**Tracked building-block robot: the magician**

**Who and why**
- For children from 8 years who have outgrown plain construction sets. They want a character that they build, drive, pose and rebuild.
- The kit can be built three ways; this is its leading build.
- Sold by a consumer brand and made under contract: 50,000 kits a year. Middle price. Cost matters, but a joint that feels loose or stuck costs us more.

**What it does**
- Drives on two tracks by radio from a phone or our handset, steers, and spins on the spot.
- Reads as a magician: top hat, monocle, eyes with changing patterns.
- Arms and hands are posed by hand and stay put.

**Targets**
- Within 180 x 180 mm and 270 mm high in any pose; 700 g at most.
- At least 0.3 m/s on a level floor.
- Doesn't tip on a 20 degree slope.
- Rated 3.7 V, 3 W; 25 minutes of driving on a charge, from USB-C.
- Can be picked up by the hat.
- Eyes take a finger's push of 20 N.
- One joint goes together with under 15 N and comes apart with under 30 N, without tools.

**Must fit**
- The pin-and-beam system that children own: 8 mm pitch, beams 7.4 x 7.8 mm, thin ones 3.9 mm; holes 4.9 mm with counterbores 6.2 x 0.8 mm; cross axles 4.8 mm.
- The brick system's 10.2 mm ball.

**Use and safety**
- Indoors, on hard floors and short carpet.
- EN 71 and EN IEC 62115. The battery is reached only with a tool. A blocked track mustn't overheat anything. The robot stops when the signal is lost.

**Maker**
- A contract toy factory with moulding, metal pressing, die casting, machining, printing and decorating, electronics assembly and packing, and the usual suppliers of motors, batteries, cables and hardware.

The designer's answer:

**What a tall magician asks of short tracks**

At the 700 g limit the robot weighs 6.9 N. The hat makes it tall, so three cases govern: tipping, turning on the spot, and being lifted by the hat.

1. **Track base.** The axles stand 96 mm apart and the tracks 112 mm. I estimate the centre of mass at 87 mm up and about 4 mm off the middle, so it tips at atan(44/87) = 27 degrees. Motors and cell go into the belly to keep it there.

2. **Turning.** With friction of 0.6, a turn on the spot takes 0.6 x 6.9 x 96 / 4 = 99 N mm, or 0.9 N a track over the 112 mm gauge. Each ten-tooth sprocket has a pitch radius of 19.4 mm. The drive's 0.03 N m running torque gives 1.5 N there, and its 0.08 N m peak 4.1 N.

3. **Rearing.** At peak the tracks can push with 8.2 N, more than the floor's grip, so the robot could start at 0.6 x 9.81 = 5.9 m/s². It rears at 9.81 x 44 / 87 = 5 m/s². The controller therefore ramps the motors over 0.3 s, about 1.4 m/s².

**Two drives in a 24 mm belly**

4. **Motors.** Two brushed 130 motors lie back to back across the belly, one a track. Their shafts are ordered 33 mm long and end inside the tail bosses; a 38 mm shaft would cross the middle by 4.4 mm.

5. **Gearing.** Three spur stages of 10 and 38 teeth, module 0.5, give 54.9 to 1.
   - Two stages would need wheels of 74 teeth, 37 mm across; the case is 20.8 mm high inside.
   - A worm at 35% efficiency would leave about 0.042 N m at stall. Against a level drag of 0.6 N a track it would run at 0.30 m/s, with no margin on the target.
   - The spur train turns the sprocket at 206 rpm free. At 120 mm a turn that is 0.41 m/s, and about 0.35 m/s under the same drag.

6. **Bearings.** The two middle gears of each train run on 2 mm steel pins trapped at the seam. The output gear turns on its own journals and takes a cross axle, which an L beam also carries. The sprocket pulls about 4.4 N (4.1 of track, 1.7 of weight) 13 mm outside that beam's seat: 57 N mm over 7.1 mm³ is 8 N/mm², little for acetal.

7. **Tracks.** Each has 26 acetal links at 12 mm pitch. A stiff hook takes the pull and a thin latch snaps over the next bar. The bar springs the latch by 0.25 mm; at 0.3 mm it would take 16 N, 1 N too much, so this takes 16 x 0.25 / 0.3 = 13 N. Two cheeks straddle the 3.6 mm tooth with 0.3 mm a side and open toward it, so a link dragged sideways in a turn is led back. A rail carries the upper run clear of the chassis.

**Joints for three builds**

8. **Pins and axles.** A child pushes in and pulls out 122 friction pins, each two modules long. They are slit acetal, held by a friction band and a barb; I estimate 10 N on and 23 N off. Cross holes grip two opposite axle tips by 0.03 mm, some 7 N for a bush, and leave play at the faces that carry torque. A wheel's stiffer hub would need 17 N at that grip, 2 N too much, so it grips by 0.02 mm: 17 x 0.02 / 0.03 = 11 N.

9. **The hat.** One moulded shell would take fewer pieces, but would be useless in the other two builds. Instead, two eight-sided rings are made of angle connectors and axles, which also carry eight staves. The same connector makes the face frames: 28 copies from one tool. Four side posts grip the head with about 4 x 7 = 28 N, four times the robot's weight.

**Arms that stay where they are put**

10. **Shoulder, elbow and wrist.** An arm weighs under 10 g with its centre within 30 mm, so it needs at most 3 N mm; the shoulder pin's friction gives about 10 N mm. The elbow is a slit acetal eye, 0.09 mm tight on its axle. The wrist is the 10.2 mm ball between two sprung jaws. The fists are closed and carry nothing.

**Eyes that a finger can press**

11. **Pattern.** Two small screens would show more, but they add glass where fingers press. I take 70 yellow lamps on one board, 7 x 5 an eye, with one matrix driver. Clear rods in a black baffle keep the dots apart behind smoked lenses.

12. **Push.** The load runs from lens through baffle, light guide and board to two posts behind each eye. At 10 N a post, over 6.3 mm², the stress is 1.6 N/mm². The 1.5 mm rear wall under the posts is the soft spot.

**Supply and leads**

13. **Cell.** A protected 3.7 V, 0.5 Ah lithium pouch holds 1.85 Wh: 37 minutes at 3 W. The main board carries radio, charger and two motor bridges. The motors have thermal cut-outs, and the case opens only with a screwdriver.

14. **Leads.** The cell's wires are pressed into a channel under the motors; the motor wires cross in layers under the lid. The eye lead has four cores. Its plug, 10 x 6 mm across, passes the neck's 24.6 x 8.6 mm opening and goes in at the rear wall.

**How the pieces are made**

- At 50,000 kits, all structural and decorative plastic pieces are injection moulded in steel tools, with slides for holes that cross the pull.
- ABS for beams, panels, cases and ornaments; acetal for pins, axles, links, inner gears and forearms; polycarbonate for lenses, light guides, light pipe, large wheels and brims.
- The two-module pin runs at 6.1 million a year. A 32-impression tool makes that in 191,000 shots.
- Gates on seating faces lie in a flat or notch, so their stubs stay clear.
- The cell's foam pad is die cut. The boards are etched and populated.
- Bought: motors, cell, steel pins, screws, connectors and leads.

**Order of assembly**

1. Factory, drive unit: board, light pipe and cell into the base; gear trains with motors; plugs; foam pad; lid; four screws from below.
2. Factory, eye module: lenses, baffles, guides and board into the front; back with its lead; four screws.
3. Child: deck and front corners, axles, L beams, sprockets and rails; then torso, belly wheel, tracks and arms.
4. Child: neck, then the head round the eye module. The lead goes down the neck to the rear socket.
5. Child: hat in two halves, pushed together and pressed into the head; brims and side bars last.

For service, four screws open the drive unit from below.

**Check against the brief**

- Volume, 50,000 a year: not shown yet; cycle times and the other tools, such as those for 2.6 million track links a year, must be worked out.
- Size, 180 x 180 x 270 mm: met. It is 152 mm wide, about 155 mm long over the lead's loop and 240 mm high; with monocle and an arm swung out, about 163 x 160 mm.
- Mass, 700 g: about 600 g estimated; to be weighed.
- Speed, 0.3 m/s: 0.35 m/s calculated; to be tested.
- Spin on the spot: 0.9 N a track to turn and 0.6 N of drag take all of the 1.5 N running pull; the peak is 4.1 N. To be tested, also on carpet.
- Slope, 20 degrees: 27 estimated at rest; to be tested. An uphill start there rears above 9.81 x (0.94 x 44 / 87 - 0.34) = 1.3 m/s², so the ramp of 1.4 m/s² must be made slower.
- Rating and running time: 3.7 V met; the 3 W draw has still to be added up; 37 minutes at 3 W calculated, to be tested.
- USB-C charging: the 13 x 7.3 mm port takes a 12.35 x 6.5 mm plug; charging is to be tested.
- Lift by the hat: 28 N estimated against 7 N; to be tested.
- Eye push, 20 N: to be tested, for the rear wall's bending.
- Joint forces: a pin is estimated at 10 N on and 23 N off; a wheel needs about 11 N to go on its axle and a track link about 13 N to snap shut, against 15 N; all to be tested. Just 0.006 mm more grip brings the wheel to 15 N, and moulding varies by more, so its hub must spring more easily. The wrist ball's forces aren't calculated yet. Pieces on several pins must be rocked off. The price of the softer latch is a track that opens about a sixth more easily.
- Poses hold: 10 N mm against 3 calculated at the shoulder when new; its creep, elbow and wrist to be tested.
- Pin, axle and ball sizes: met, with 4.9 mm holes, 4.8 mm axles and a 10.2 mm ball.
- Safety standards, blocked track and lost signal: provided for; to be tested. How hot a stalled motor gets, at 0.85 x 3.7 = 3.1 W until its cut-out opens, is still to be calculated.
- Cost: not costed; the middle price stays open until tools and pieces are. The many moulds are the price of the character.

Still open: the belly wheel hangs only 4 mm above the floor and will catch on thresholds, perhaps on short carpet too. It must be made smaller or hung higher.

Trade-offs I accept: with no encoders, programmed paths run on time and drift. The drive unit isn't sealed against water.

design.py (build123d, millimetres) builds the pieces and their assembly, and ends with product, the parts list, where each made piece names the folder of its shop programs. Its other words: bodies: what moves as one, the first standing still; joins: how the copies of a body hold; joints: a tree, each at 0 in the pose drawn; couples: gears, screws, belts and cables; rolls: how it runs on the floor; cables: drawn only; order: each copy with the way it comes from, and how far; show: about six seconds of the product at work; along: threaded on before the wire is fixed; yearly: how many are made in a year; spec: the ratings, loads, sizes and flows of such a product; drives: what moves each axis. Part 1 of 3:

FILE: design.py
"""Tracked building-block robot, magician build. It faces -y; its left hand is at +x."""

import math
from collections import defaultdict
from functools import cache

from build123d import *


# ---------------------------------------------------------------- the building system
U = 8  # hole pitch
DRAFT = 0.6
SLOPE = math.tan(math.radians(DRAFT))
PLAY = 0.1  # each face stands this far inside its module
WALL = 1.5
BEAM_H, THIN_H = 7.8, 3.9
BEAM_W = 7.4  # beam of the pin-and-beam system
HOLE = 4.9  # pin hole of the pin-and-beam system
SINK, SINK_DEPTH = 6.2, 0.8  # counterbore of the pin-and-beam system
BOSS_D = 8.2  # round a pin hole that has room for it
SPRING = 0.09  # a slit pin or eye is sprung by this much on its diameter
PIN_D, PIN_BORE, PIN_WAIST, PIN_COLLAR = 4.8, 3.0, 0.15, 5.9
PIN_BAND, PIN_BEAD, PIN_BARB = HOLE + SPRING, 5.2, 5.4  # the kit is built three ways: a pin goes on with about 10 N, off with 23 N
PIN_SLOT, PIN_ROOT, PIN_BRIDGE = 1.5, 1, 1  # a slit, where it ends before the collar, and the length of its bridge in a long pin
GATE_SINK = 0.5  # a gate on a face that seats lies this far down, so that its stub stays clear
AXLE_D, AXLE_ARM = 4.8, 1.84  # cross axle of the pin-and-beam system
# A cross hole grips two opposite tips of its axle, and its hub springs oval: 7 N to slide a bush. A wheel's hub is stiffer and grips by less: 11 N.
# The other tips and the flanks, which carry the torque, have play.
GRIP, WHEEL_GRIP, GRIP_LENGTH, CROSS_PLAY = 0.03, 0.02, 4, 0.02
LEAD_IN, EYE_SLIT = 0.3, 1.1  # an eye that holds a pose is slit, and springs on its axle

# ---------------------------------------------------------------- planes of holes on which the beams meet
NECK_X, WALL_X, FRAME_X, OUTER_X, HEAD_X = 16, 24, 32, 40, 48
POST_Y, BREAST_Y, SPINE_Y = -40, -24, 24
SKID_Z, LID_Z, DECK_Z, WAIST_Z, BREAST_Z, YOKE_Z, ROOF_Z = 16, 32, 40, 48, 56, 64, 72
NECK_Z, JAW_Z, FLOOR_Z, HEAD_Z, TEMPLE_Z, RAFTER_Z, HAT_Z = 80, 88, 96, 128, 152, 160, 168

# ---------------------------------------------------------------- tracks
TRACK_X, AXLE_Z, DRIVE_Y, IDLER_Y = 56, 24, 40, -56
LINK_PITCH, LINK_W, LINK_L, SPROCKET_TEETH = 12, 38, 11.4, 10
PITCH_R = LINK_PITCH / 2 / math.sin(math.pi / SPROCKET_TEETH)
LINK_UNDER, LINK_TOP, TONGUE_TOP = 2.0, AXLE_Z - PITCH_R, 4.0  # above the hinge line
LINK_BAR, LINK_EYE, LINK_THROAT, TONGUE_W, LINK_NOTCH = 2.6, 2.8, 2.35, 11.2, 3.2
CLIP_T, HOOK, LATCH, CHEEK_X, CHEEK_T, LINK_DROP = 2.1, 1.5, 0.8, 2.1, 1.2, 1.5  # a clip's stiff hook takes the pull; its thin latch springs
CHEEK_LEAD = 0.7  # the cheeks open toward the sprocket, so that a tooth draws a skidding link back into line
EYE_Y = 0.05 - LINK_PITCH / 2  # the eye takes up half of the hinge's play, which leaves 1.3 of slack in a track
RAIL_TOP, RAIL_OVER, RAIL_RAMP = 41.6, 10, (6, 2)  # the upper run slides on a rail
SPROCKET_D, SPROCKET_RIM, PULLEY_D = 40.6, 32, 24
WHEEL_D, WHEEL_RIM, WHEEL_TEETH, WHEEL_W = 56, 47, 14, 15.6  # belly, ears and the hat's cap
BELLY_WEB, BELLY_OPENING, BELLY_SPOKE = 22, 14.3, 2  # the belly gear's square web, the radius of its openings, and where they stop
BELLY_SLOT = [(1.2, 3.3), (2.2, 1.9), (3.3, 2.3), (1.9, 4.3)]

# ---------------------------------------------------------------- drive unit
CASE_X, NOSE_X, NOSE_Y, SHOULDER_Y, TAIL_Y, CASE_H = 35.9, 27.9, -43.9, -27.9, 59.9, 11.9
ROOM_H = CASE_H - WALL
MODULE, PINION, WHEEL, SHIFT, BACKLASH = 0.5, 10, 38, 0.4, 0.1
STAGE = WHEEL / PINION  # three stages: 54.9 to 1
CENTRES = MODULE * (PINION + WHEEL) / 2
SECOND_Y, FIRST_Y, MOTOR_Y = (DRIVE_Y - k * CENTRES for k in (1, 2, 3))
GEAR_IN, GEAR_OUT = 19.3, 33.1  # the gears run between these x
FIRST_WHEEL, SECOND_WHEEL, OUTPUT_WHEEL = (30.2, 32.7), (20, 22.8), (23.2, 27)
GEAR_WAIST = (GEAR_IN + GEAR_OUT) / 2
GEAR_PIN_D, GEAR_PIN_L, GEAR_PIN_X = 2, 18, 17
JOURNAL_IN, JOURNAL_OUT = 3, 8
MOTOR_D, MOTOR_FLATS, MOTOR_L, MOTOR_SHAFT, MOTOR_X = 20.1, 15.1, 25, 2, 27.5  # 130 motor
MOTOR_NOSE, MOTOR_TAIL = (6.15, 1.7), (10, 2.3)  # its two bearing bosses: diameter and length
MOTOR_SHAFT_L = 33  # ordered so: it ends inside the tail boss, as the motors lie back to back
PINION_X, PINION_W, PINION_PRESS, TAG_IN, TAG_UP = 29.6, 4, 0.04, 1.5, 3.5
CELL, CELL_Y, PAD, PAD_R, PAD_SQUEEZE = (37, 20, 8), -20, (30, 16, 3), 2, 0.3  # 802035 pouch
SCREW_D, SCREW_L, SCREW_HEAD, SCREW_CLEAR, PILOT, SCREW_FLOOR = 2.2, 6.5, 4.2, 2.4, 1.7, 1.8
SPIGOT = 1  # a screw boss enters its well in the other half by this much
CASE_SCREWS = [(x, y) for s in (1, -1) for x, y in ((12 * s, -37), (FRAME_X * s, 56.2))]
CASE_PINS = [(x, y) for s in (1, -1) for x, y in ((WALL_X * s, POST_Y), (FRAME_X * s, -2 * U), (FRAME_X * s, 6 * U))]
BOARD_T, BOARD_W, BOARD_L, BOARD_Y, BOARD_Z = 1.6, 31, 44, 36, -5
BOARD_EARS_W, BOARD_EARS_Y = 53, 14.5  # behind the gears the board is wider
BOARD_OUTLINE = [(s * x / 2, y) for s in (1, -1) for x, y in ((BOARD_W, -BOARD_L / 2), (BOARD_W, BOARD_EARS_Y), (BOARD_EARS_W, BOARD_EARS_Y), (BOARD_EARS_W, BOARD_L / 2))[::s]]
BOARD_SCREWS = [(-12, -10), (12, 10)]
BOARD_RESTS = [(0, 20), (-14, 12), (14, -20.5), (-14, -20.5), (21, 20), (-25, 20)]
USB_X, SWITCH_X, PORT_W, PORT_DOWN, PORT_UP = -7.5, 7.5, 13, -5.3, 2  # a port takes a USB-C plug, 12.35 x 6.5
PLUG_ROW, CELL_PLUG_X, MOTOR_PLUG_X = -17.8, -9, {1: 10.5, -1: 2.5}  # on the board
SOCKET_X, SOCKET, PLUG_NOSE, PLUG_GRIP = -21, (9.9, 7.6, 4.8), (8.9, 5.6, 3.8), (10, 6, 6)  # JST PH, four ways, flush in the rear wall
LAMP_X, LAMP_Y, PIPE_W, PIPE_T = 21, 55.3, 6, 2.2  # the charging and status lamps, and their light pipe through the rear wall
WIRE_D, LEAD_D, CHANNEL_Y, CHANNEL_TOP = 1, 2.4, (-5.5, 8), -5.6  # the cell's wires are pressed into a channel under the motors
BELLY_Y, BELLY_Z = -56, 32

# ---------------------------------------------------------------- torso and arms
PANEL_L, PANEL_T, PANEL_HOLES = 55.8, 1.8, 32
PANEL_CURVE = [(-3.8, 3.8), (4, 3.4), (12, 0.5), (17, -2.6), (19.8, -5.4)]
PANEL_BACK = -11.9
COLLAR_FRONT, COLLAR_SIDE, BUTTON_SEAT, BUTTON_T = -15.5, -9, -11.5, 3.2
FAIRING_R, FAIRING_CREST, FAIRING_T = 24, (-16, 12), 1.7  # its skin's radius; the height of its crest, and how far that stands out
FAIRING_STEP, FAIRING_CURL, FAIRING_SCOOP = -8, 4.5, 7.6  # behind the step its lower edge curls in
FAIRING_EDGE = [(-43, -20.6), (11.5, -20.6), (11.5, 4), (4, 4), (-36, -1.5), (-38, -10), (-43, -15)]
FAIRING_BLUNT = [(-43, 7), (-36, 6), (-14, 2.8), (4, -0.5), (11.5, -0.5)]  # its upper edge is blunted from behind, along this line
SHOULDER, UPPER_ARM, FORK_GAP, FOREARM, ARM_LIFT = (OUTER_X, BREAST_Y, YOKE_Z), 14, 6, 11.5, 26
ELBOW_TURN, HAND_UP, HAND_IN = {1: 22, -1: -28}, {1: 19, -1: 7}, {1: 0, -1: 10}  # the hands' angles are taken from the upper arm
SHOULDER_RANGE = {1: [-19, 38], -1: [-10, 42]}  # between the head and the chassis
ELBOW_RANGE = {1: [-127, 41], -1: [-77, 61]}  # between the fork and the torso
WRIST_RANGE = {1: {"tilt": [-78, 98], "lean": [-57, 14], "turn": [-180, 180]},  # until a jaw meets the ball's neck, or the hand the torso
               -1: {"tilt": [-48, 27], "lean": [-67, 120], "turn": [-180, 180]}}
CUFF_X, CUFF_W, CUFF_WINDOW, ELBOW_HUB = 1.8, 9.8, (5.2, 5.6), 6.6
BALL_D, BALL_NECK, DIMPLE_D, DIMPLE_R = 10.2, 6.2, 2.2, 2.5  # ball joint of the brick system
JAW_GAP, JAW_T, JAW_D, JAW_HOLE, JAW_PRELOAD = 9.4, 1.6, 4.8, 2.2, 0.045  # each jaw gives 0.4 as the ball snaps in
CUP_X, CUP_SEAT, JAW_SLIT = 3, 1.4, 1  # where the cup begins, half the height of its seat, and the slit that frees a jaw from it
HAND_HEEL, HAND_BAND, KNUCKLE, HAND_BACK, HAND_PALM, HAND_W = 7, 16, 20.5, 2.5, -4.5, (13.2, 16)
FINGER, FIST_AXLE = 3.6, (20, -7)  # the fingers close round a cross axle
FINGER_EDGE = [(15, 1.9), (22, 1.9), (25.6, -8), (19.4, -12.6), (15, -10.6), (14, -4)]
HAND_OPENING = [(9.2, 1), (19.4, 1), (20.2, -2.4), (14.5, -3.1), (9.8, -3.1)]
FIST_LINES = [((15.2, 0), (15.2, 7.2)), ((14.2, 6.2), (11.8, 6)), ((11.8, 6), (11.2, 3.9)), ((11.2, 3.9), (14.2, 3.2))]
GROOVE_W, GROOVE_DEPTH = 0.6, 0.25  # moulded panel lines

# ---------------------------------------------------------------- head
FACE_Y, JAW_Y, EAR_X = -40, -16, 64
ARM_L, ARM_FLOOR, FACE_BEND = 12, 3.6, 45  # arm, socket floor and bend of an angle connector
SHUT_OFF = 3  # where the two halves of a mould meet inside a socket
EYE_W, EYE_H, EYE_DEPTH, EYE_SEAM, EYE_CENTRE = 87.8, 47.8, 7.9, -20, 124
EYE_X, EYE_UP, BEZEL, BEZEL_H, WINDOW, LENS = 24, HEAD_Z - EYE_CENTRE, 32, 16, 24, 26
DOTS, DOT_PITCH, DOT_D, ROD_D = (7, 5), 2.5, 1.7, 1.3
EYE_BOARD, EYE_BOARD_Z = (74, 26), 3
GUIDE_FOOT, GUIDE_FEET, GUIDE_T, BAFFLE_T, LENS_T = 1.2, 20, 1.1, 4, 1.2
PLUG_ROOM, PLUG_ROOM_Z, GROMMET = (16, 11), -10.4, (12, 7)  # over the eye board's plug; the lead's far plug passes the grommet's hole
EYE_BOARD_SCREWS = [(0, 9.5), (0, -9.5)]
EYE_SCREWS = [(x, y) for s in (1, -1) for x, y in ((28 * s, -17), (12 * s, 20.2))]
EYE_PINS = [(x, y) for x in (40, -40) for y in (-12, 20)]
SIDE_HOLES = [(U, 0), *((x, y) for x in (2 * U, -2 * U) for y in (U, -U))]
SIDE_SOCKETS = [(x, s * U, 90 * s) for x in (0, U) for s in (1, -1)] + [(3 * U, s * U, 0) for s in (1, -1)]
BACK_HOLES = [(x, y) for x in (5 * U, -5 * U) for y in (2 * U, 0, -2 * U)]
SIDE_ROUND, SIDE_NOTCH, NOTCH_TOP = 3.5, 9.6, 0.8  # its long edges are rounded, and cut away behind at the corner holes
BOW_W, BOW_SIDE, BOW_FOOT, LUG_POCKET = 23, 3.8, 4, 4.4  # bowed panels: width, depth of the side walls, and where these end
CHIN_L, CHIN_BOW, CHIN_LUG = 82, 11.7, 9.6
BROW_W, BROW_REAR, BROW_BAR, BROW_NOTCH = 87.8, (2 * U, U), 7.6, 36.9
BROW_SLOT, BROW_WALL = (24, 24), 5.4  # a slot's middle and length; the back of the wall behind it
MONOCLE_D, MONOCLE_WIRE, MONOCLE_REACH, HANDLE_BEND = 32, 3.2, 20.5, 22.5
MONOCLE_RANGE = [-194, 15]

# ---------------------------------------------------------------- hat
HAT_H, HAT_R, HAT_POST = 64, 40, 16
CROWN_Y, CROWN_Z = HAT_R - U, HAT_Z + 6 * U
GARLAND_X, GARLAND_D, GARLAND_CORE, GARLAND_RIBS = 31.6, 6.8, 5.4, 28  # two curved hoses lie round the cap
STAVE_L, STAVE_BOW, STAVE_SLOT, STAVE_SLOT_AT = 51.4, 11.5, (6.4, 1.8), (6.5, 22.4)
BRIM_R, BRIM_TOP_R, BRIM_H, BRIM_BAND, BRIM_END, BRIM_TOP_END = 62, 54, 16, 3.8, 44, 39
HOSE_L, HOSE_RIBS = 56, 20

X, Y, Z = Vector(1, 0, 0), Vector(0, 1, 0), Vector(0, 0, 1)
CUT, KEEP = Mode.SUBTRACT, Mode.INTERSECT
ON_FLOOR = (Align.CENTER, Align.CENTER, Align.MIN)


# ================================================================ features that many pieces share
def turned(profile, both=False, axis=Axis.Z):
    """A solid of revolution from (radius, height) corners; both: with its mirror image below height 0."""
    if both:
        profile = [*profile, *((r, -h) for r, h in reversed(profile) if h)]
    with BuildPart() as solid:
        with BuildSketch(Plane.XZ):
            Polygon(*(profile if axis == Axis.Z else [(h, r) for r, h in profile]), align=None)
        revolve(axis=axis)
    return solid.part


@cache
def pillar(d, root, tip, draft=DRAFT):
    """A round boss or core pin that narrows from its root to its tip."""
    return turned([(0, root), (d / 2, root), (d / 2 - abs(tip - root) * math.tan(math.radians(draft)), tip), (0, tip)])


@cache
def block(length, width, root, tip, radius=0.0, draft=DRAFT):
    """A rib, pad or pocket that narrows from its root to its tip."""
    lean = abs(tip - root) * math.tan(math.radians(draft))
    with BuildPart() as solid:
        for height, less in ((root, 0), (tip, lean)):
            with BuildSketch(Plane.XY.offset(height)):
                if radius:
                    RectangleRounded(length - 2 * less, width - 2 * less, radius - less)
                else:
                    Rectangle(length - 2 * less, width - 2 * less)
        loft(ruled=True)
    return solid.part


@cache
def barrel(d=BEAM_W, height=BEAM_H):
    """A hub with draft to both sides of its middle."""
    return turned([(d / 2, 0), (d / 2 - height / 2 * SLOPE, height / 2), (0, height / 2)], both=True)


@cache
def pin_hole(height=BEAM_H, beyond=0.0, draft=0.0):
    """Pin hole with a counterbore at each end; beyond: carried on through a skin."""
    floor = height / 2 - SINK_DEPTH
    bore = [(HOLE / 2, 0), (HOLE / 2 + floor * math.tan(math.radians(draft)), floor)] if draft else [(HOLE / 2, floor)]
    mouth = SINK / 2 + beyond * 2 * SLOPE
    return turned([*bore, (SINK / 2 - 0.02, floor), (mouth, height / 2 + beyond), (0, height / 2 + beyond)], both=True)


@cache
def pin_socket():
    """A pin hole from its mouth at z = 0 down; the barb catches in the open room behind it."""
    depth = BEAM_H - SINK_DEPTH + 0.2
    return turned([(0, 0), (SINK / 2, 0), (SINK / 2, -SINK_DEPTH), (HOLE / 2, -SINK_DEPTH), (HOLE / 2, -depth), (0, -depth)])


@cache
def cross(more=0.0, more_y=0.0):
    """Section of a cross axle, with more added all round, but more_y at the two tips on y."""
    with BuildSketch() as section:
        for turn, tip in ((0, more), (90, more_y)):
            with BuildSketch(mode=Mode.PRIVATE) as arm:
                Rectangle(U, AXLE_ARM + 2 * more, rotation=turn)
                Circle(AXLE_D / 2 + tip, mode=KEEP)
            add(arm.sketch)
    return section.sketch


def cross_bore(rows):
    """A cross hole through rows of (height, how much it is opened from the size that grips)."""
    with BuildPart() as hole:
        for z, opened in rows:
            with BuildSketch(Plane.XY.offset(z)):
                add(cross(opened + CROSS_PLAY, opened - GRIP / 2))
        loft(ruled=True)
    return hole.part


@cache
def axle_hole(height=BEAM_H, by=GRIP):
    """Cross hole: it grips in the middle, by this much on its diameter, and opens toward both mouths."""
    grip, eased = min(GRIP_LENGTH, height - 1.2) / 2, (GRIP - by) / 2
    return cross_bore([(-height / 2, LEAD_IN / 2), (-grip, eased), (grip, eased), (height / 2, LEAD_IN / 2)])


@cache
def axle_socket(depth=U, grip=GRIP_LENGTH):
    """Blind cross hole from its mouth at z = 0 down: a lead-in, a guide with the least draft, and the part that grips."""
    return cross_bore([(0, LEAD_IN / 2), (-2 * LEAD_IN, (depth - grip) * SLOPE), (grip - depth, 0), (-depth, 0)])


@cache
def web_pocket():
    """The waisted pocket between two holes of a beam, on both faces."""
    with BuildPart() as pocket:
        add([block(U / 2, BEAM_W - 2, 0, s * 0.5, 0, 5) for s in (1, -1)])
        with GridLocations(U, 0, 2, 1):
            add(turned([(BEAM_W / 2 - 0.15, 0), (BEAM_W / 2 - 0.05, 1), (0, 1)], both=True), mode=CUT)
    return pocket.part


def shaft(start, end):
    """A length of cross axle along x, with a lead-in at each end."""
    r = AXLE_D / 2
    with BuildPart() as axle:
        with BuildSketch(Plane.YZ.offset(start)):
            add(cross())
        extrude(amount=end - start)
        add(turned([(0, start), (r - 0.5, start), (r + 0.5, start + 1), (r + 0.5, end - 1), (r - 0.5, end), (0, end)], axis=Axis.X), mode=KEEP)
    return axle.part


# ================================================================ beams, frames and cross blocks
@cache
def beam(holes, height=BEAM_H):
    """A straight beam from its first hole along x. o: pin hole, x: cross hole; p and c: the same, turned across."""
    last, r = U * (len(holes) - 1), BEAM_W / 2
    across = [h in "pc" for h in (holes[0], holes[-1])]
    with BuildPart() as part:
        with BuildSketch():
            with Locations((last / 2, 0)):
                Rectangle(last, BEAM_W)
            for x, square in zip((0, last), across):
                with Locations((x, 0)):
                    Rectangle(U + 1, BEAM_W) if square else Circle(r)
        extrude(amount=height / 2, both=True, taper=DRAFT)
        if any(across):
            with BuildSketch(Plane.XZ):
                with Locations((last / 2, 0)):
                    SlotCenterToCenter(last, height)
                for x, square in zip((0, last), across):
                    if not square:
                        with Locations((x, 0)):
                            Rectangle(U + 1, height)
            extrude(amount=U, both=True, mode=KEEP)
        bores = [Pos(U * k, 0) * Rot(90 * (kind in "pc"), 0, 0) * (pin_hole if kind in "op" else axle_hole)(height) for k, kind in enumerate(holes)]
        webs = [Pos(U * k + U / 2, 0, s * height / 2) * web_pocket() for k in range(len(holes) - 1) if holes[k:k + 2] == "oo" for s in (1, -1)]
        add(bores + webs, mode=CUT)
    return part.part


def flat_beam(corners):
    """A bent or closed beam through corners, in modules, with a pin hole at every module."""
    legs = [(Vector(*a) * U, Vector(*b) * U) for a, b in zip(corners, corners[1:])]
    holes = {tuple(a + (b - a).normalized() * U * k) for a, b in legs for k in range(round((b - a).length / U) + 1)}
    with BuildPart() as part:
        for a, b in legs:
            with BuildSketch():
                with Locations((a + b) / 2):
                    SlotCenterToCenter((b - a).length, BEAM_W, rotation=90 * (a.X == b.X))
            extrude(amount=BEAM_H / 2, both=True, taper=DRAFT)
        with Locations(*holes):
            add(pin_hole(), mode=CUT)
    return part.part


def make_beam_2():
    return beam("o" * 2)


def make_beam_5():
    return beam("o" * 5)


def make_beam_6():
    return beam("o" * 6)


def make_beam_7():
    return beam("o" * 7)


def make_beam_9():
    return beam("o" * 9)


def make_beam_13():
    return beam("o" * 13)


def make_axle_beam_5():
    return beam("xooox")


def make_cross_beam_5():
    return beam("opopo")


def make_cross_beam_7():
    return beam("opopopo")


def make_cross_beam_9():
    return beam("opopopopo")


def make_cross_beam_11():
    return beam("opopopopopo")


def make_thin_beam_2():
    return beam("xx", THIN_H)


def make_thin_beam_3():
    return beam("xox", THIN_H)


def make_thin_beam_5():
    return beam("xooox", THIN_H)


def make_pin_block_2():
    return beam("op")


def make_pin_block_3():
    return beam("oop")


def make_axle_block_2():
    return beam("oc")


def make_axle_block_3():
    return beam("ooc")


def make_double_axle_block():
    return beam("xpx")


def make_track_guide():
    """A beam of five holes with a rail on its back. The upper run of the track slides on it, clear of the chassis."""
    top, (run, fall), start, end = RAIL_TOP - LID_Z, RAIL_RAMP, -RAIL_OVER, 4 * U + RAIL_OVER
    crest = [(start, top - fall), (start + run, top), (end - run, top), (end, top - fall)]
    with BuildPart() as guide:
        add(beam("o" * 5))
        with BuildSketch():
            Polygon(*((x, y - WALL) for x, y in crest), *reversed(crest), align=None)
        extrude(amount=BEAM_H / 2, both=True, taper=DRAFT)
        with BuildSketch():
            Polygon((0, SINK / 2), (4 * U, SINK / 2), (end - run, top - 1), (start + run, top - 1), align=None)
        extrude(amount=WALL / 2, both=True)
    return guide.part


def make_l_beam():
    return flat_beam([(4, 0), (0, 0), (0, 2)])


def make_neck_frame():
    return flat_beam([(0, 0), (4, 0), (4, 2), (0, 2), (0, 0)])


def make_torso_frame():
    return flat_beam([(0, 0), (4, 0), (4, 4), (0, 4), (0, 0)])


# ================================================================ pins, axles, bushes and connectors
def prong(start=0.0, band=True):
    """Outline of the last module of a pin: the friction band, then the barb in the far counterbore, with a ramp on each side."""
    r, catch = PIN_D / 2, start + U - PLAY - SINK_DEPTH
    return [*(friction_band(start) if band else []), (r, catch), (PIN_BARB / 2, catch + 0.25), (r - PLAY / 2, start + U - PLAY)]


def friction_band(start, d=PIN_BAND):
    return [(PIN_D / 2, start + 3.5), (d / 2, start + 4), (d / 2, start + 6), (PIN_D / 2, start + 6.4)]


def bead(joint):
    """A low bead in the counterbores where two beams meet."""
    return [(PIN_D / 2, joint - SINK_DEPTH - PLAY / 2), (PIN_BEAD / 2, joint - 0.4), (PIN_D / 2, joint + 0.5)]


def reliefs(outline):
    """Bands, beads and barbs die out toward the slit, so that a pin passes its hole by closing the slit alone."""
    cuts = []
    for (_, start), (r, _), (_, end) in zip(outline, outline[1:], outline[2:]):
        if r > PIN_D / 2:
            with BuildPart() as cut:
                with BuildSketch(Plane.YZ.offset(min(start, end))):
                    Circle(U / 2)
                    SlotOverall(2 * r + 0.02, PIN_D + 0.04, mode=CUT)
                extrude(amount=abs(end - start))
            cuts.append(cut.part)
    return cuts


def pin(long, slits):
    """A hollow pin along x: one module on the -x side of its collar, the outline long on +x, slit over (from, to)."""
    collar = [(PIN_COLLAR / 2, SINK_DEPTH), (PIN_D / 2, SINK_DEPTH)]
    back = lambda outline: [(r, -h) for r, h in reversed(outline)]
    short = back(prong())
    start, end, cuts = short[0][1], long[-1][1], reliefs(short) + reliefs(long)
    with BuildPart() as part:
        add(turned([(PIN_BORE / 2, start), *short, *back(collar), *collar, *long, (PIN_BORE / 2, end), (PIN_BORE / 2 - PIN_WAIST, (start + end) / 2)], axis=Axis.X))
        for a, b in [(-U, -PIN_ROOT), *slits]:
            with Locations(((a + b) / 2, 0, 0)):
                Box(b - a, PIN_SLOT, U, mode=CUT)
        for cut in cuts:
            add(cut, mode=CUT)
        with Locations((0, PIN_COLLAR / 2, 0)):  # a flat on the collar for the gate
            Box(2 * SINK_DEPTH, 2 * GATE_SINK, U, mode=CUT)
    return part.part


def make_friction_pin():
    return pin(prong(), [(PIN_ROOT, U)])


def make_long_pin():
    """Its far prongs are as long as a short pin's. The middle beam sits on a light band, between the collar and the far beam."""
    root = U + PIN_ROOT
    return pin(friction_band(0, HOLE + GRIP) + prong(U), [(PIN_ROOT, root - PIN_BRIDGE), (root, 2 * U)])


def make_beaded_pin():
    """For two thin beams: the first catches on the bead, the second on the barb."""
    return pin(bead(U / 2 + PLAY / 2) + prong(band=False), [(0, U)])


def axle_pin(modules):
    """A smooth pin on -x that turns in its hole, and a cross axle on +x."""
    outline = [(r, -h) for r, h in reversed([(PIN_D / 2, SINK_DEPTH), *prong(band=False)])]
    with BuildPart() as part:
        add(turned([(0, -1.6), (PIN_BORE / 2 - 0.1, -1.6), (PIN_BORE / 2, outline[0][1]), *outline,
                    (PIN_COLLAR / 2, -SINK_DEPTH), (PIN_COLLAR / 2, 0), (0, 0)], axis=Axis.X))
        with Locations((-U, 0, 0)):
            Box(2 * (U - 2 * PIN_ROOT), PIN_SLOT, U, mode=CUT)
        add(reliefs(outline), mode=CUT)
        add(shaft(-1, U * modules - 2 * PLAY))
    return part.part


def make_axle_pin():
    return axle_pin(1)


def make_long_axle_pin():
    return axle_pin(2)


def axle(modules):
    return shaft(PLAY, U * modules - PLAY)


def make_axle_2():
    return axle(2)


def make_axle_3():
    return axle(3)


def make_axle_4():
    """A track's driven axle. Its collar is shut in between the output gear and the L beam's counterbore."""
    with BuildPart() as part:
        add(axle(4))
        add(turned([(0, U - PLAY), (PIN_COLLAR / 2, U - PLAY), (PIN_COLLAR / 2, U + SINK_DEPTH), (0, U + SINK_DEPTH)], axis=Axis.X))
    return part.part


def make_axle_5():
    return axle(5)


def make_axle_9():
    return axle(9)


def make_axle_11():
    return axle(11)


def make_stop_axle():
    """Four modules long; its head lies in a counterbore."""
    with BuildPart() as part:
        add(axle(4))
        add(turned([(0, PLAY), (PIN_COLLAR / 2, PLAY), (PIN_COLLAR / 2, PLAY + SINK_DEPTH), (0, PLAY + SINK_DEPTH)], axis=Axis.X))
    return part.part


def sleeve(modules):
    height = U * modules - 2 * PLAY
    with BuildPart() as part:
        add(barrel(BEAM_W, height))
        add(axle_hole(height), mode=CUT)
    return part.part


def make_bush():
    return sleeve(1)


def make_sleeve_2():
    return sleeve(2)


def make_sleeve_3():
    """Two finger flats make its waist."""
    with BuildPart() as part:
        add(sleeve(3))
        with Locations(*(Location((s * BEAM_W / 2, 0, 0), (0, -90 * s, 0)) for s in (1, -1))):
            add(block(U + 3, U, -0.1, 0.45, 0, 60), mode=CUT)
    return part.part


def arm_socket():
    """The axle socket in an angle connector's arm along x."""
    return Pos(ARM_L - PLAY, 0) * Rot(0, 90, 0) * axle_socket(ARM_L - PLAY - ARM_FLOOR)


def angle_connector(bend):
    """A pin hole between two arms: one lies along -x and has an axle socket, the other is bent from +x toward +y."""
    with BuildPart() as part:
        add(barrel())
        with Locations(Rot(0, 0, 180), Rot(0, 0, bend)):
            Cylinder(BEAM_W / 2 - 0.15, ARM_L - PLAY, rotation=(0, 90, 0), align=ON_FLOOR)
        add([pin_hole(), Rot(0, 0, 180) * arm_socket()], mode=CUT)
    return part.part


def arm_windows(width, height, draft):
    """Three blocks in a row along the bent arm's socket, from the arm's axis down, up and down again by height."""
    step = (ARM_L - ARM_FLOOR) / 3
    return [Rot(0, 0, FACE_BEND) * Pos(ARM_FLOOR + step * (k + 0.5), 0) * block(step, width, 0, way * height, 0, draft) for k, way in enumerate((-1, 1, -1))]


def make_angle_connector():
    # The bent arm's socket is formed by the mould's halves, through one window in front and two behind
    with BuildPart() as connector:
        add(angle_connector(FACE_BEND))
        add([Rot(0, 0, FACE_BEND) * arm_socket(), *arm_windows(AXLE_D - GRIP, U / 2, -SHUT_OFF)], mode=CUT)
    return connector.part


def handle_pocket():
    return Rot(0, 0, HANDLE_BEND) * Pos((ARM_FLOOR + ARM_L - WALL) / 2, 0) * block(ARM_L - WALL - ARM_FLOOR, 3.6, -U / 2, 1.6, 1, 1)


def make_monocle_handle():
    """Its free arm is cored from behind."""
    with BuildPart() as handle:
        add(angle_connector(HANDLE_BEND))
        add(handle_pocket(), mode=CUT)
    return handle.part


def make_brow_connector():
    """A pin hole on one module of cross axle; it ends a face frame, and its hole stays open."""
    with BuildPart() as hub:
        add([barrel(), shaft(U / 2 - 1, ARM_L - 2 * PLAY)])
        Cylinder(BEAM_W / 2 - 0.15, U / 2 - PLAY, rotation=(0, 90, 0), align=ON_FLOOR)
        add(pin_hole(), mode=CUT)
    return hub.part


# ================================================================ tracks, wheels and show gears
def make_track_link():
    """x across the track, z outward from the hinge line; the bar is at +y, the clips at -y."""
    hinge, eye, throat, mouth = LINK_PITCH / 2, LINK_EYE / 2, LINK_THROAT / 2, CHEEK_X + CHEEK_LEAD
    with BuildPart() as link:
        with BuildSketch(Plane.XZ):
            with Locations((0, LINK_UNDER)):
                Trapezoid(LINK_W, LINK_TOP - LINK_UNDER, 70, align=(Align.CENTER, Align.MIN))
        extrude(amount=LINK_L / 2, both=True)
        with BuildSketch():  # notch for the next link's tongue
            with Locations((0, hinge)):
                RectangleRounded(TONGUE_W + 0.8, 2 * LINK_NOTCH, 0.8)
        extrude(amount=U, mode=CUT)
        with Locations((0, EYE_Y, LINK_UNDER)):
            Box(TONGUE_W, 2 * (eye + HOOK), TONGUE_TOP - LINK_UNDER, align=ON_FLOOR)
        with BuildSketch(Plane.XY.offset(LINK_UNDER + 1.2)):  # pockets between the tread's ribs
            with GridLocations(26, 5.2, 2, 2):
                Rectangle(8, 4.2)
            with Locations((0, -0.6)):
                Rectangle(11, 4.8)
            with GridLocations(2 * U, 0, 2, 1):
                Circle(SINK / 2 + 0.8, mode=CUT)
        extrude(amount=2, mode=CUT)
        with GridLocations(2 * U, 0, 2, 1):
            Cylinder(HOLE / 2, 2 * U, mode=CUT)
            with Locations((0, 0, LINK_TOP - SINK_DEPTH)):
                Cylinder(SINK / 2, 1, align=ON_FLOOR, mode=CUT)
        with BuildSketch(Plane.YZ.offset(CHEEK_X)):  # cheeks that carry the bar and guide the sprocket
            root = hinge - LINK_NOTCH
            Polygon((-1, LINK_UNDER), (root, -LINK_DROP), (hinge, -LINK_DROP), (hinge, LINK_DROP), (root + 0.6, LINK_DROP), (root, LINK_UNDER), align=None)
            with Locations((hinge, 0)):
                Circle(LINK_DROP)
        mirror(extrude(amount=CHEEK_T), Plane.YZ)
        with BuildSketch(Plane.XZ):  # lead-in for the sprocket's tooth
            Polygon((-mouth, -LINK_DROP), (mouth, -LINK_DROP), (CHEEK_X, 0), (-CHEEK_X, 0), align=None)
        extrude(amount=LINK_PITCH, both=True, mode=CUT)
        with Locations((0, hinge, 0)):
            Box(2 * mouth, U, U, align=(Align.CENTER, Align.MIN, Align.CENTER), mode=CUT)  # the cheeks' noses stand back as far
            Cylinder(LINK_BAR / 2, TONGUE_W, rotation=(0, 90, 0))
        with BuildSketch(Plane.YZ.offset(TONGUE_W / 2 - CLIP_T)):
            with Locations((EYE_Y, 0)):
                Polygon((-eye - HOOK, LINK_UNDER), (-eye - HOOK, -0.6), (-eye - LATCH, -LINK_DROP), (eye + LATCH, -LINK_DROP), (eye + LATCH, LINK_UNDER), align=None)
                Circle(eye, mode=CUT)
                Rectangle(eye, LINK_UNDER, align=(Align.MIN, Align.MIN), mode=CUT)  # the latch springs over its whole length
                Polygon((-throat, 0), (-throat, -0.95), (-eye, -LINK_DROP), (eye, -LINK_DROP), (throat, -0.95), (throat, 0), align=None, mode=CUT)
        mirror(extrude(amount=CLIP_T), Plane.YZ)
        with Locations((0, -hinge, 0)):  # a pad keeps the bar down in the clips
            add(block(2 * CHEEK_X - 0.6, LINK_BAR, LINK_UNDER, eye, 0, 5))
    return link.part


def sprocket(outside, rim, teeth, seat_r, seat_d, flare, tooth_w, windows):
    """A drum with a toothed disc round its middle, a pierced web, and a hub with a cross hole and two pin holes."""
    lean = WHEEL_W * SLOPE
    with BuildPart() as part:
        with BuildSketch():
            Circle(outside / 2)
            Circle(rim / 2 - 0.6, mode=CUT)
            with PolarLocations(seat_r, teeth):
                Circle(seat_d / 2, mode=CUT)
                Polygon((0, -seat_d / 2), (4, -seat_d / 2 - flare), (4, seat_d / 2 + flare), (0, seat_d / 2), align=None, mode=CUT)
        extrude(amount=tooth_w / 2, both=True)
        add(turned([(rim / 2, 0), (rim / 2 - lean, WHEEL_W / 2), (rim / 2 - 1.4 + lean, WHEEL_W / 2), (rim / 2 - 1.4, WALL / 2), (0, WALL / 2)], both=True))
        with BuildSketch():
            SlotCenterToCenter(2 * U, BOSS_D, rotation=90)
        extrude(amount=BEAM_H / 2, both=True, taper=DRAFT)
        add([Rot(0, 0, 90) * axle_hole(by=WHEEL_GRIP), *(Pos(0, y) * pin_hole(draft=1) for y in (-U, U)), *(spot * pillar(rim / 5, WALL, -WALL) for spot in windows)], mode=CUT)
    return part.part


def make_sprocket():
    return sprocket(SPROCKET_D, SPROCKET_RIM, SPROCKET_TEETH, PITCH_R, LINK_BAR + 0.2, 2.4, 3.6, PolarLocations(9.3, 2).locations)


def make_large_wheel():
    return sprocket(WHEEL_D, WHEEL_RIM, WHEEL_TEETH, 26.6, 3.8, 2.2, 4.4, PolarLocations(15.8, 6).locations)


def make_pulley():
    with BuildPart() as part:
        add(turned([(PULLEY_D / 2, THIN_H / 2), (PULLEY_D / 2 - 1.2, THIN_H / 2), (PULLEY_D / 2 - 1.4, 0.9),
                    (BEAM_W / 2 + 0.2, 0.9), (BEAM_W / 2, THIN_H / 2), (0, THIN_H / 2)], both=True))
        with PolarLocations(7.3, 6):
            Cylinder(HOLE / 2, U, mode=CUT)
        add(axle_hole(THIN_H), mode=CUT)
    return part.part


def double_bevel(teeth, hub, holes):
    """Module 1 teeth that taper to both faces, on a ring round a thin web and a ribbed hub."""
    r, step, half = teeth / 2, 360 / teeth, BEAM_H / 2
    sections = []
    for z, tip, root, slim in ((-half, -1.5, -2.5, 0.6), (-1.6, 0.7, -1.3, 0.95), (0, 0.9, -1.2, 1), (1.6, 0.7, -1.3, 0.95), (half, -1.5, -2.5, 0.6)):
        flank = ((root, -0.33 * slim), (tip, -0.15), (tip, 0.15), (root, 0.33 * slim))
        sections.append(Face(Wire.make_polygon([Vector(r + out, 0, z).rotate(Axis.Z, step * (k + share)) for k in range(teeth) for out, share in flank])))
    with BuildPart() as hollow:
        add([pillar(2 * (r - 3.5), s * half, s * WALL / 2, 2) for s in (1, -1)])
        add([*hub, *(Rot(0, 0, turn) * block(2 * r, 1.2, 0, s * half) for turn in (0, 90) for s in (1, -1))], mode=CUT)
    with BuildPart() as part:
        loft(sections, ruled=True)
        add([hollow.part, *holes], mode=CUT)
    return part.part


def make_gear_20():
    """Its hub is a star of four points."""
    with BuildPart() as hub:
        with BuildSketch():
            Polygon(*(Vector(corner).rotate(Axis.Z, turn) for turn in range(0, 360, 90) for corner in ((5.6, -0.5), (5.6, 0.5), (2.2, 2.2))), align=None)
        extrude(amount=BEAM_H / 2, both=True, taper=DRAFT)
    return double_bevel(20, [hub.part], [axle_hole()])


def make_gear_36():
    """Its hub is a cross with pointed side arms, on a square web that leaves four narrow openings at the rim. Two arched slots let the middle hole spring."""
    with BuildPart() as hub:
        with BuildSketch():
            SlotCenterToCenter(2 * U, BEAM_W, rotation=90)
        extrude(amount=BEAM_H / 2, both=True, taper=DRAFT)
        with BuildSketch():
            Polygon(*((s * x, s * y) for s in (1, -1) for x, y in ((13.6, -0.7), (13.6, 0.7), (9.8, 3.6), (4, 3.6), (0, 6), (-4, 3.6), (-9.8, 3.6))), align=None)
        extrude(amount=BEAM_H / 2, both=True, taper=DRAFT)
    with BuildPart() as openings:
        with BuildSketch():
            Circle(BELLY_OPENING)
            Rectangle(BELLY_WEB, BELLY_WEB, rotation=45, mode=CUT)
            for turn in (0, 90):
                Rectangle(4 * U, 2 * BELLY_SPOKE, rotation=turn, mode=CUT)
        extrude(amount=WALL, both=True)
    with BuildPart() as slots:
        for s in (1, -1):
            with BuildSketch(Plane.XY.offset(s * BEAM_H / 2)):
                with PolarLocations(0, 2):
                    Polygon(*BELLY_SLOT, *((-x, y) for x, y in reversed(BELLY_SLOT)), align=None)
            extrude(amount=-s * BEAM_H / 2, taper=DRAFT)
    return double_bevel(36, [hub.part], [*(Pos(x, 0) * axle_hole() for x in (-U, 0, U)), *(Pos(0, y) * pin_hole() for y in (-U, U)), openings.part, slots.part])


# ================================================================ panels and ornaments
def under_curve(points, inset, floor, plane, length):
    """What lies between a smooth curve, moved down by inset, and a floor; drawn on plane and carried to both sides."""
    points = [(a, b - inset) for a, b in points]
    with BuildPart() as solid:
        with BuildSketch(plane):
            with BuildLine():
                Spline(*points)
                Polyline(points[-1], (points[-1][0] + 0.2, floor), (points[0][0] - 0.2, floor), points[0])
            make_face()
        extrude(amount=length / 2, both=True)
    return solid.part


def make_curved_panel():
    """Seven modules along x. Two pin holes go through its face along z; each end has a socket along x."""
    top = PANEL_CURVE[-1][0]
    outside = under_curve(PANEL_CURVE, 0, PANEL_BACK, Plane.YZ, PANEL_L)
    with BuildPart() as hollow:
        add(under_curve(PANEL_CURVE, PANEL_T, PANEL_BACK, Plane.YZ, PANEL_L))
        with Locations((0, top - WALL - 2 * U, 0)):
            add(block(PANEL_L - 2 * WALL, 4 * U, PANEL_BACK, U / 2), mode=KEEP)
        with GridLocations(PANEL_L - U, 0, 2, 1):
            add(block(U, U + 1, U, PANEL_BACK), mode=CUT)
        with Locations((PANEL_HOLES / 2, 2 * U, 0), (-PANEL_HOLES / 2, 2 * U, 0)):
            add(pillar(BOSS_D + 0.2, U / 2, PANEL_BACK), mode=CUT)
    with BuildPart() as panel:
        add(outside)
        add(hollow.part, mode=CUT)
        with BuildSketch(Plane.YZ):  # the ends fall away behind the sockets
            Polygon((-U, -1), (-3.9, -1), (-2, -3.9), (4.6, -3.9), (11, PANEL_BACK), (-U, PANEL_BACK), align=None)
        extrude(amount=PANEL_L, both=True, mode=CUT)
        with Locations((0, -U / 2 - 1.6, 0)):
            add(block(PANEL_L - 2 * U + 1, U, U, -U, draft=2), mode=CUT)
        with Locations((PANEL_HOLES / 2, 2 * U, -U), (-PANEL_HOLES / 2, 2 * U, -U)):
            add(pin_hole(BEAM_H, U / 2 + 1), mode=CUT)
        with Locations(*(Location((s * PANEL_L / 2, 0, 0), (0, -90 * s, 0)) for s in (1, -1))):
            add(pillar(HOLE + 0.1, 0, U - WALL), mode=CUT)
    return panel.part


def flat_room(length, width, root, tip, radius, edge):
    """A block like the others, whose edges along x are rounded at the tip."""
    with BuildPart() as room:
        add(block(length, width, root, tip, radius))
        with BuildSketch(Plane.YZ) as section:
            Polygon((-width / 2 - 0.2, root), (width / 2 + 0.2, root), (width / 2 - 0.3, tip + 0.1), (0.3 - width / 2, tip + 0.1), align=None)
            fillet(section.vertices().group_by(Axis.Y)[-1], edge)
        extrude(amount=length, both=True, mode=KEEP)
    return room.part


def flat_panel(length, width, holes, sockets=(), edge=2, notches=()):
    """A smooth skin on +z with a rim behind it. holes go through it; sockets (x, y, turn) are pin holes in its edge; at notches the rim bares a hole's boss."""
    length, width, half = U * length - 2 * PLAY, U * width - 2 * PLAY, BEAM_H / 2
    reach = U - PLAY - SINK_DEPTH - PLAY
    sockets = [Location((x, y, 0), (0, 0, turn)) for x, y, turn in sockets]
    socket = Pos(half, 0) * Rot(0, 90, 0) * pin_socket()
    barb_room = [Pos(half - reach - 0.5, 0) * block(1.1, PIN_BARB + 0.4, -half, 0), Pos(half - reach - 1, 0) * Rot(0, 90, 0) * pillar(PIN_BARB + 0.3, 0, 1, 0)]
    seat = Pos(half - reach / 2 - 0.25, 0) * block(reach - 0.5, U + 1, half - 0.5, -half)
    mouth = Pos(half - 0.05, 0) * Rot(0, -90, 0) * pillar(BEAM_W, 0, 2 * WALL, 0)
    with BuildPart() as hollow:
        add([block(length - 2 * WALL, width - 2 * WALL, -half, 0, 1), flat_room(length - 2 * WALL - 0.08, width - 2 * WALL - 0.08, 0, half - 1.3, 0.96, edge - 1.2)])
        for spot in sockets:
            add(spot * seat, mode=CUT)
    with BuildPart() as panel:
        add([block(length, width, 0, -half, 1.5), flat_room(length, width, 0, half, 1.5, edge)])
        add(hollow.part, mode=CUT)
        for x, y in notches:
            with Locations((x, y + math.copysign(U / 2, y))):
                add(block(SIDE_NOTCH, U, -half, NOTCH_TOP, 0, SHUT_OFF), mode=CUT)
        add([*(Pos(spot) * pillar(BEAM_W + 0.35, half - 1.2, end, 1.2) for spot in holes for end in (half, -half)), *(spot * mouth for spot in sockets)])
        add([*(Pos(spot) * pin_hole() for spot in holes), *(spot * cut for spot in sockets for cut in (socket, *barb_room))], mode=CUT)
    return panel.part


def make_side_panel():
    return flat_panel(7, 3, SIDE_HOLES, SIDE_SOCKETS, SIDE_ROUND, SIDE_HOLES[1:])


def make_back_panel():
    return flat_panel(11, 7, BACK_HOLES)


def collar_plan(inset):
    half, back = PANEL_L / 2 + PLAY - inset, U / 2 - inset
    with BuildSketch() as plan:
        with BuildLine():
            ThreePointArc((-half, COLLAR_SIDE + inset), (0, COLLAR_FRONT + inset), (half, COLLAR_SIDE + inset))
            Polyline((half, COLLAR_SIDE + inset), (half, back), (-half, back), (-half, COLLAR_SIDE + inset))
        make_face()
    return plan.sketch


def make_collar():
    """A bowed cap over the chest, with a niche for the button."""
    half, holes = BEAM_H / 2, GridLocations(2 * U, 0, 4, 1).locations
    with BuildPart() as collar:
        extrude(collar_plan(0), amount=half, both=True, taper=DRAFT)
        extrude(collar_plan(WALL).moved(Pos(0, 0, -half)), amount=BEAM_H - WALL, taper=DRAFT, mode=CUT)
        with Locations(*holes):
            add(pillar(BEAM_W + 0.4, half - 0.5, -half))
            add(pin_hole(), mode=CUT)
        with Locations((0, (COLLAR_FRONT + 1.2 + BUTTON_SEAT + U + 1) / 2, 0)):
            add(block(U + 3.4, BUTTON_SEAT + U - COLLAR_FRONT - 0.2, half - 0.5, -half))
        for s in (1, -1):
            with Locations((0, BUTTON_SEAT - U / 2, 0)):
                add(block(U + 0.6, U, s * half, 0), mode=CUT)
        with Locations((U, 0, 0), (-U, 0, 0)):
            add(pin_hole(), mode=CUT)
        with Locations(Location((0, BUTTON_SEAT - PLAY, 0), (90, 0, 0))):
            add(axle_socket(), mode=CUT)
    return collar.part


def make_button():
    with BuildPart() as button:
        add(turned([(0, -BUTTON_T), (BEAM_H / 2 - 0.3, -BUTTON_T), (BEAM_H / 2, 0.3 - BUTTON_T), (BEAM_H / 2, 0), (0, 0)], axis=Axis.X))
        add(shaft(-1, U - GATE_SINK - PLAY))
    return button.part


@cache
def fairing_room(inset):
    """What lies behind the fairing's skin, from inset under its outside."""
    crest, out = FAIRING_CREST
    with BuildPart() as room:
        for length, curl in ((3 * U, FAIRING_CURL), (-5 * U, 0)):
            with BuildSketch(Plane.YZ.offset(FAIRING_STEP)):
                with Locations((crest, out - FAIRING_R)):
                    Circle(FAIRING_R - inset)
                    Rectangle(FAIRING_R, FAIRING_R, align=Align.MIN, mode=KEEP)
                    Rectangle((curl or U) - inset, FAIRING_R - (curl or inset), align=(Align.MAX, Align.MIN))
                if curl:
                    with Locations((crest, out - curl)):
                        Circle(curl - inset)
            extrude(amount=length)
    return room.part


def fairing_blunt():
    with BuildPart() as room:
        with BuildSketch(Plane.XZ):
            Polygon((FAIRING_BLUNT[0][0], -U), (FAIRING_BLUNT[-1][0], -U), *reversed(FAIRING_BLUNT), align=None)
        extrude(amount=U, both=True)
    return room.part


@cache
def make_left_fairing():
    """x runs aft, y up, z outward. The origin lies on its pin hole, at the bottom of a scoop in the skin; below it is a blind axle socket."""
    half, (crest, out) = BEAM_H / 2, FAIRING_CREST
    with BuildPart() as bosses:
        add([pillar(FAIRING_SCOOP + 2.4, out, half - 1.2, 1), Pos(0, -2 * U) * pillar(U, out, -half, 1.2)])
        add(fairing_room(FAIRING_T / 2), mode=KEEP)
    with BuildPart() as fairing:
        add(fairing_room(0))
        add(fairing_room(FAIRING_T), mode=CUT)
        add(fairing_blunt(), mode=CUT)
        with Locations((0, crest, out - FAIRING_CURL)):
            Box(6 * U, U, 3 * U, align=(Align.CENTER, Align.MAX, Align.MAX), mode=CUT)
        with BuildSketch(Plane.XY.offset(-half)) as edge:
            Polygon(*FAIRING_EDGE, align=None)
            fillet(edge.vertices(), 3)
        extrude(amount=3 * U, taper=1, mode=KEEP)
        add([bosses.part, barrel()])
        with Locations(Location((0, -2 * U, -half), (180, 0, 0))):
            add([axle_socket(U, 2.9), pillar(AXLE_ARM + 0.4, -U, -U - 6.2)], mode=CUT)
        add([pin_hole(), pillar(FAIRING_SCOOP + 0.2, out, half, 1)], mode=CUT)
    return fairing.part


def make_right_fairing():
    with BuildPart() as fairing:
        add(mirror(make_left_fairing(), Plane.YZ, mode=Mode.PRIVATE))
    return fairing.part


def make_shoulder_fork():
    """A pin hole along z, and two lobes that hold the elbow's axle along y."""
    lobe, half, web = U - PLAY - THIN_H / 2, BEAM_W / 2, 2.4
    reach = FORK_GAP + web - PLAY
    with BuildPart() as cheek:
        add([Pos(UPPER_ARM + (U / 2 - reach) / 2, 0) * block(reach + U / 2, THIN_H - 0.1, 0, s * half) for s in (1, -1)])
        with BuildSketch(Plane.XZ):
            with Locations((UPPER_ARM - U, 0)):
                SlotCenterToCenter(2 * U, BEAM_W)
        extrude(amount=U, both=True, mode=KEEP)
    with BuildPart() as fork:
        add([barrel(), Pos(0, lobe) * cheek.part, Pos(0, -lobe) * cheek.part])
        for s in (1, -1):
            add([Pos(U / 2 + 0.5, 0) * block(U / 2 + 0.6, 3, 0, s * (half - 0.2)), Pos(UPPER_ARM - FORK_GAP - web / 2, 0) * block(web, 2 * lobe, 0, s * (half - 0.1))])
        add([pin_hole(), *(Location((UPPER_ARM, s * U, 0), (-90 * s, 0, 0)) * axle_socket(THIN_H + 0.2, 3) for s in (1, -1))], mode=CUT)
    return fork.part

def dimple_spots():
    """Three dimples on each side core the ball."""
    return [Location((FOREARM, 0, 0), (90, 0, 0)) * spot for spot in PolarLocations(DIMPLE_R, 3)]


def neck_pocket():
    return Pos(FOREARM - BALL_D / 2 + 0.4, 0) * block(1.6, 2.6, -U / 2, 1.2, 0.5, 1)


def make_forearm():
    """Its slit eye springs on the elbow axle (z). A cuff with a ribbed window lies across the eye, and the wrist's ball stands ahead of it."""
    half = BEAM_H / 2
    with BuildPart() as window:
        with Locations(Location((CUFF_X, 0, 0), (90, 0, 0))):
            add([block(*CUFF_WINDOW, s * CUFF_W / 2, 0, 1.2) for s in (1, -1)])
        add([barrel(ELBOW_HUB), *(Pos(CUFF_X - 0.6, 0, s * CUFF_WINDOW[1] / 2) * Rot(90, 0, 0) * block(1, 2.8, 0, way * U) for s in (1, -1) for way in (1, -1))], mode=CUT)
    with BuildPart() as arm:
        with BuildSketch(Plane.XZ):
            with Locations((CUFF_X, 0)):
                RectangleRounded(BEAM_W, BEAM_H, 2.3)
        extrude(amount=CUFF_W / 2, both=True)
        add([barrel(ELBOW_HUB, BEAM_H - 0.1), turned([(0, U / 2), (BEAM_W / 2 - 0.1, U / 2), (BALL_NECK / 2, FOREARM - U / 2), (BALL_NECK / 2, FOREARM), (0, FOREARM)], axis=Axis.X)])
        with Locations((FOREARM, 0, 0)):
            Sphere(BALL_D / 2)
        with Locations((FOREARM + BALL_D / 2, 0, 0)):  # a flat on the ball for the gate
            Box(2 * GATE_SINK, U, U, mode=CUT)
        add([spot * pillar(DIMPLE_D, s * BALL_D / 2, s * 0.6, 1) for spot in dimple_spots() for s in (1, -1)], mode=CUT)
        add([window.part, neck_pocket(), *(Pos(-U / 2, 0) * block(U / 2, EYE_SLIT + 0.1, s * U / 2, 0, 0, 1) for s in (1, -1))], mode=CUT)
        add(turned([((AXLE_D - SPRING) / 2, GRIP_LENGTH / 2), (AXLE_D / 2 + LEAD_IN, half), (0, half)], both=True), mode=CUT)
    return arm.part


def panel_line(a, b, z):
    """A shallow groove from a to b in a face at height z."""
    a, b = Vector(a), Vector(b)
    return Plane((a + b) / 2, x_dir=b - a, z_dir=Z) * block((b - a).length + GROOVE_W, GROOVE_W, z + 0.05, z - GROOVE_DEPTH, 0, 20)


def hand_openings():
    """The hand is cored from both sides, down to a web in its middle."""
    with BuildPart() as opening:
        with BuildSketch(Plane.XZ.offset(U + 1)) as mouth:
            Polygon(*HAND_OPENING, align=None)
            fillet(mouth.vertices(), 1.2)
        extrude(amount=WALL / 2 - U - 1, taper=1)
    return [opening.part, opening.part.mirror(Plane.XZ)]


def make_fist():
    """The ball's centre is the origin, in a socket: a cup between two sprung jaws. The fingers lie side by side along y; the back of the hand is on +z."""
    (heel, band), row, plate = (w / 2 for w in HAND_W), [FINGER * (k - 1.5) for k in range(4)], HAND_BACK - WALL
    with BuildPart() as finger:
        with BuildSketch(Plane.XZ) as side:
            Polygon(*FINGER_EDGE, align=None)
            fillet(side.vertices(), 1.5)
        extrude(amount=FINGER / 2 + 0.25, both=True)
        ends = finger.edges().group_by(Axis.Y)
        fillet(ends[0] + ends[-1], 1.1)
    with BuildPart() as socket:
        with BuildSketch() as jaws:
            Circle(JAW_GAP / 2 + JAW_T)
            Polygon((0, -JAW_GAP / 2 - JAW_T), (HAND_HEEL + 1, 0.1 - heel), (HAND_HEEL + 1, heel - 0.1), (0, JAW_GAP / 2 + JAW_T), align=None)
            Rectangle(3 * U, JAW_GAP, mode=CUT)
            with Locations((CUP_X, 0)):
                Rectangle(HAND_HEEL + 1 - CUP_X, JAW_GAP - 2 * JAW_SLIT, align=(Align.MIN, Align.CENTER))
        extrude(amount=-HAND_PALM, both=True, taper=DRAFT)
        with BuildSketch(Plane.XZ):
            Circle(JAW_D / 2)
            Polygon((0, JAW_D / 2), (-1.2, -2.05), (CUP_X, HAND_PALM + 0.2), (HAND_HEEL + 1, HAND_PALM + 0.2), (HAND_HEEL + 1, JAW_D / 2), align=None)
        extrude(amount=U, both=True, mode=KEEP)
        rim = math.sqrt((BALL_D / 2) ** 2 - CUP_SEAT ** 2)
        with BuildPart(mode=CUT):
            add(turned([(rim, 0), (rim + 0.1, U), (0, U)], both=True))
            Box(3 * U, JAW_GAP - JAW_SLIT, 2 * U, mode=KEEP)
    with BuildPart() as fist:
        with BuildSketch() as hand:
            Polygon((HAND_HEEL, -heel), (HAND_BAND, 1 - band), (KNUCKLE - 1, 1 - band), (KNUCKLE - 1, band - 1), (HAND_BAND, band - 1), (HAND_HEEL, heel), align=None)
        extrude(amount=plate)
        extrude(hand.sketch, amount=HAND_PALM, taper=2)
        with BuildSketch(Plane.XY.offset(plate)):
            Polygon((HAND_HEEL, -heel), (HAND_BAND, -band), (KNUCKLE, -band), (KNUCKLE, band), (HAND_BAND, band), (HAND_HEEL, heel), align=None)
        extrude(amount=WALL, taper=5)
        for s in (1, -1):
            for a, b in FIST_LINES:
                add(panel_line((a[0], s * a[1]), (b[0], s * b[1]), HAND_BACK), mode=CUT)
        add([*(Pos(0, y) * finger.part for y in row), socket.part])
        add([Pos(HAND_HEEL + 3.4, 0) * block(6, 5.6, HAND_BACK - 0.2, HAND_BACK + 0.5, 2, 30),
             *(Pos(KNUCKLE - 1.4, y) * block(4.6, 2.6, HAND_BACK - 0.8, HAND_BACK + 0.5, 1, 20) for y in row)])
        Sphere(BALL_D / 2 - JAW_PRELOAD, mode=CUT)
        Cylinder(JAW_HOLE / 2, 2 * U, rotation=(90, 0, 0), mode=CUT)
        add(Pos(HAND_HEEL + 0.2, 0) * block(1.8, 4.6, HAND_PALM - 0.1, 0, 0.6, 1), mode=CUT)  # the cup is cored from the palm
        add([*hand_openings(), Location((FIST_AXLE[0], 0, FIST_AXLE[1]), (90, 0, 0)) * axle_hole(2 * band)], mode=CUT)
    return fist.part


def bow_radius(half, bow):
    """The radius of a skin that is bow high at y = 0 and runs out on a boss at y = half."""
    return (half ** 2 + bow ** 2 - (BEAM_W / 2) ** 2) / (2 * bow - BEAM_W)


def under_bow(span, bow, inset, width):
    """What lies under a bowed panel's skin, from inset below its outside."""
    radius = bow_radius(span / 2, bow)
    rise = lambda y: bow - radius + math.sqrt((radius - inset) ** 2 - y ** 2)
    with BuildPart() as room:
        with BuildSketch(Plane.YZ):
            with BuildLine():
                arc = ThreePointArc(*((y, rise(y)) for y in (-span / 2, 0, span / 2)))
                Polyline(arc @ 1, (span / 2, -U), (-span / 2, -U), arc @ 0)
            make_face()
        extrude(amount=width / 2, both=True)
    return room.part


def bowed_panel(span, length, bow, lug):
    """A bowed skin with side walls, y along it and z outward. At each end a pocketed neck carries a lug with a cross hole along x."""
    half, end, r, radius = span / 2, length / 2, BEAM_W / 2, bow_radius(span / 2, bow)
    crest = Vector(half, 0) + Vector(half, radius - bow).normalized() * r
    heel = Vector(half, 0) + Vector(-r, 0).rotate(Axis.Z, 30)
    with BuildPart() as hollow:
        add(under_bow(span, bow, WALL, BOW_W))
        add(block(BOW_W - 2 * WALL, length - 2 * WALL, 0, 2 * U, 1), mode=KEEP)
    with BuildPart() as arch:
        add(under_bow(span, bow, BOW_SIDE, 2 * BOW_W))
        Box(2 * BOW_W, length - 2 * WALL, 2 * U, align=ON_FLOOR, mode=KEEP)
    with BuildPart() as panel:
        with BuildSketch(Plane.YZ):
            with BuildLine():
                ThreePointArc((-crest.X, crest.Y), (0, bow), crest)
                Polyline(crest, heel, (end, BOW_FOOT), (-end, BOW_FOOT), (-heel.X, heel.Y), (-crest.X, crest.Y))
            make_face()
            with GridLocations(span, 0, 2, 1):
                Circle(r)
        extrude(amount=BOW_W, both=True)
        with BuildSketch() as outline:
            Rectangle(BOW_W, length - 2 * PLAY)
            Rectangle(lug, span + 2 * U)
            fillet(outline.vertices(), 1.2)
        extrude(amount=2 * U, both=True, taper=DRAFT, mode=KEEP)
        add([arch.part, hollow.part], mode=CUT)
        with BuildSketch(Plane.YZ):
            Polygon((end, U), (half - r, 2), (half - 1, r - 0.2), (half - 0.5, U), align=None)
            mirror(about=Plane.YZ)
        extrude(amount=LUG_POCKET / 2, both=True, mode=CUT)
        with Locations(*(Location((0, s * half, 0), (0, 90, 0)) for s in (1, -1))):
            add(axle_hole(lug), mode=CUT)
    return panel.part


def make_chin():
    return bowed_panel(2 * HEAD_X, CHIN_L, CHIN_BOW, CHIN_LUG)


def brow_arc(inset, y):
    """The point at y on the brow's skin, which runs from the front boss up to the rear one."""
    rear, top = BROW_REAR[0], BROW_REAR[1] + BEAM_W / 2
    radius = bow_radius(rear, top)
    return y, top - radius + math.sqrt((radius - inset) ** 2 - (rear - y) ** 2)


def brow_pocket():
    """The middle of the bar is cored from below, up to the skin."""
    with BuildPart() as pocket:
        with BuildSketch(Plane.YZ):
            Polygon((-U / 2, -U), *(brow_arc(WALL + 0.1, y) for y in (-2.4, 0, 2.4)), (U / 2, -U), align=None)
        extrude(amount=2 * U, both=True)
        add(block(2 * (BROW_SLOT[0] - WALL) - BROW_SLOT[1], BROW_BAR - 2 * WALL, -BEAM_H / 2, U), mode=KEEP)
    return pocket.part
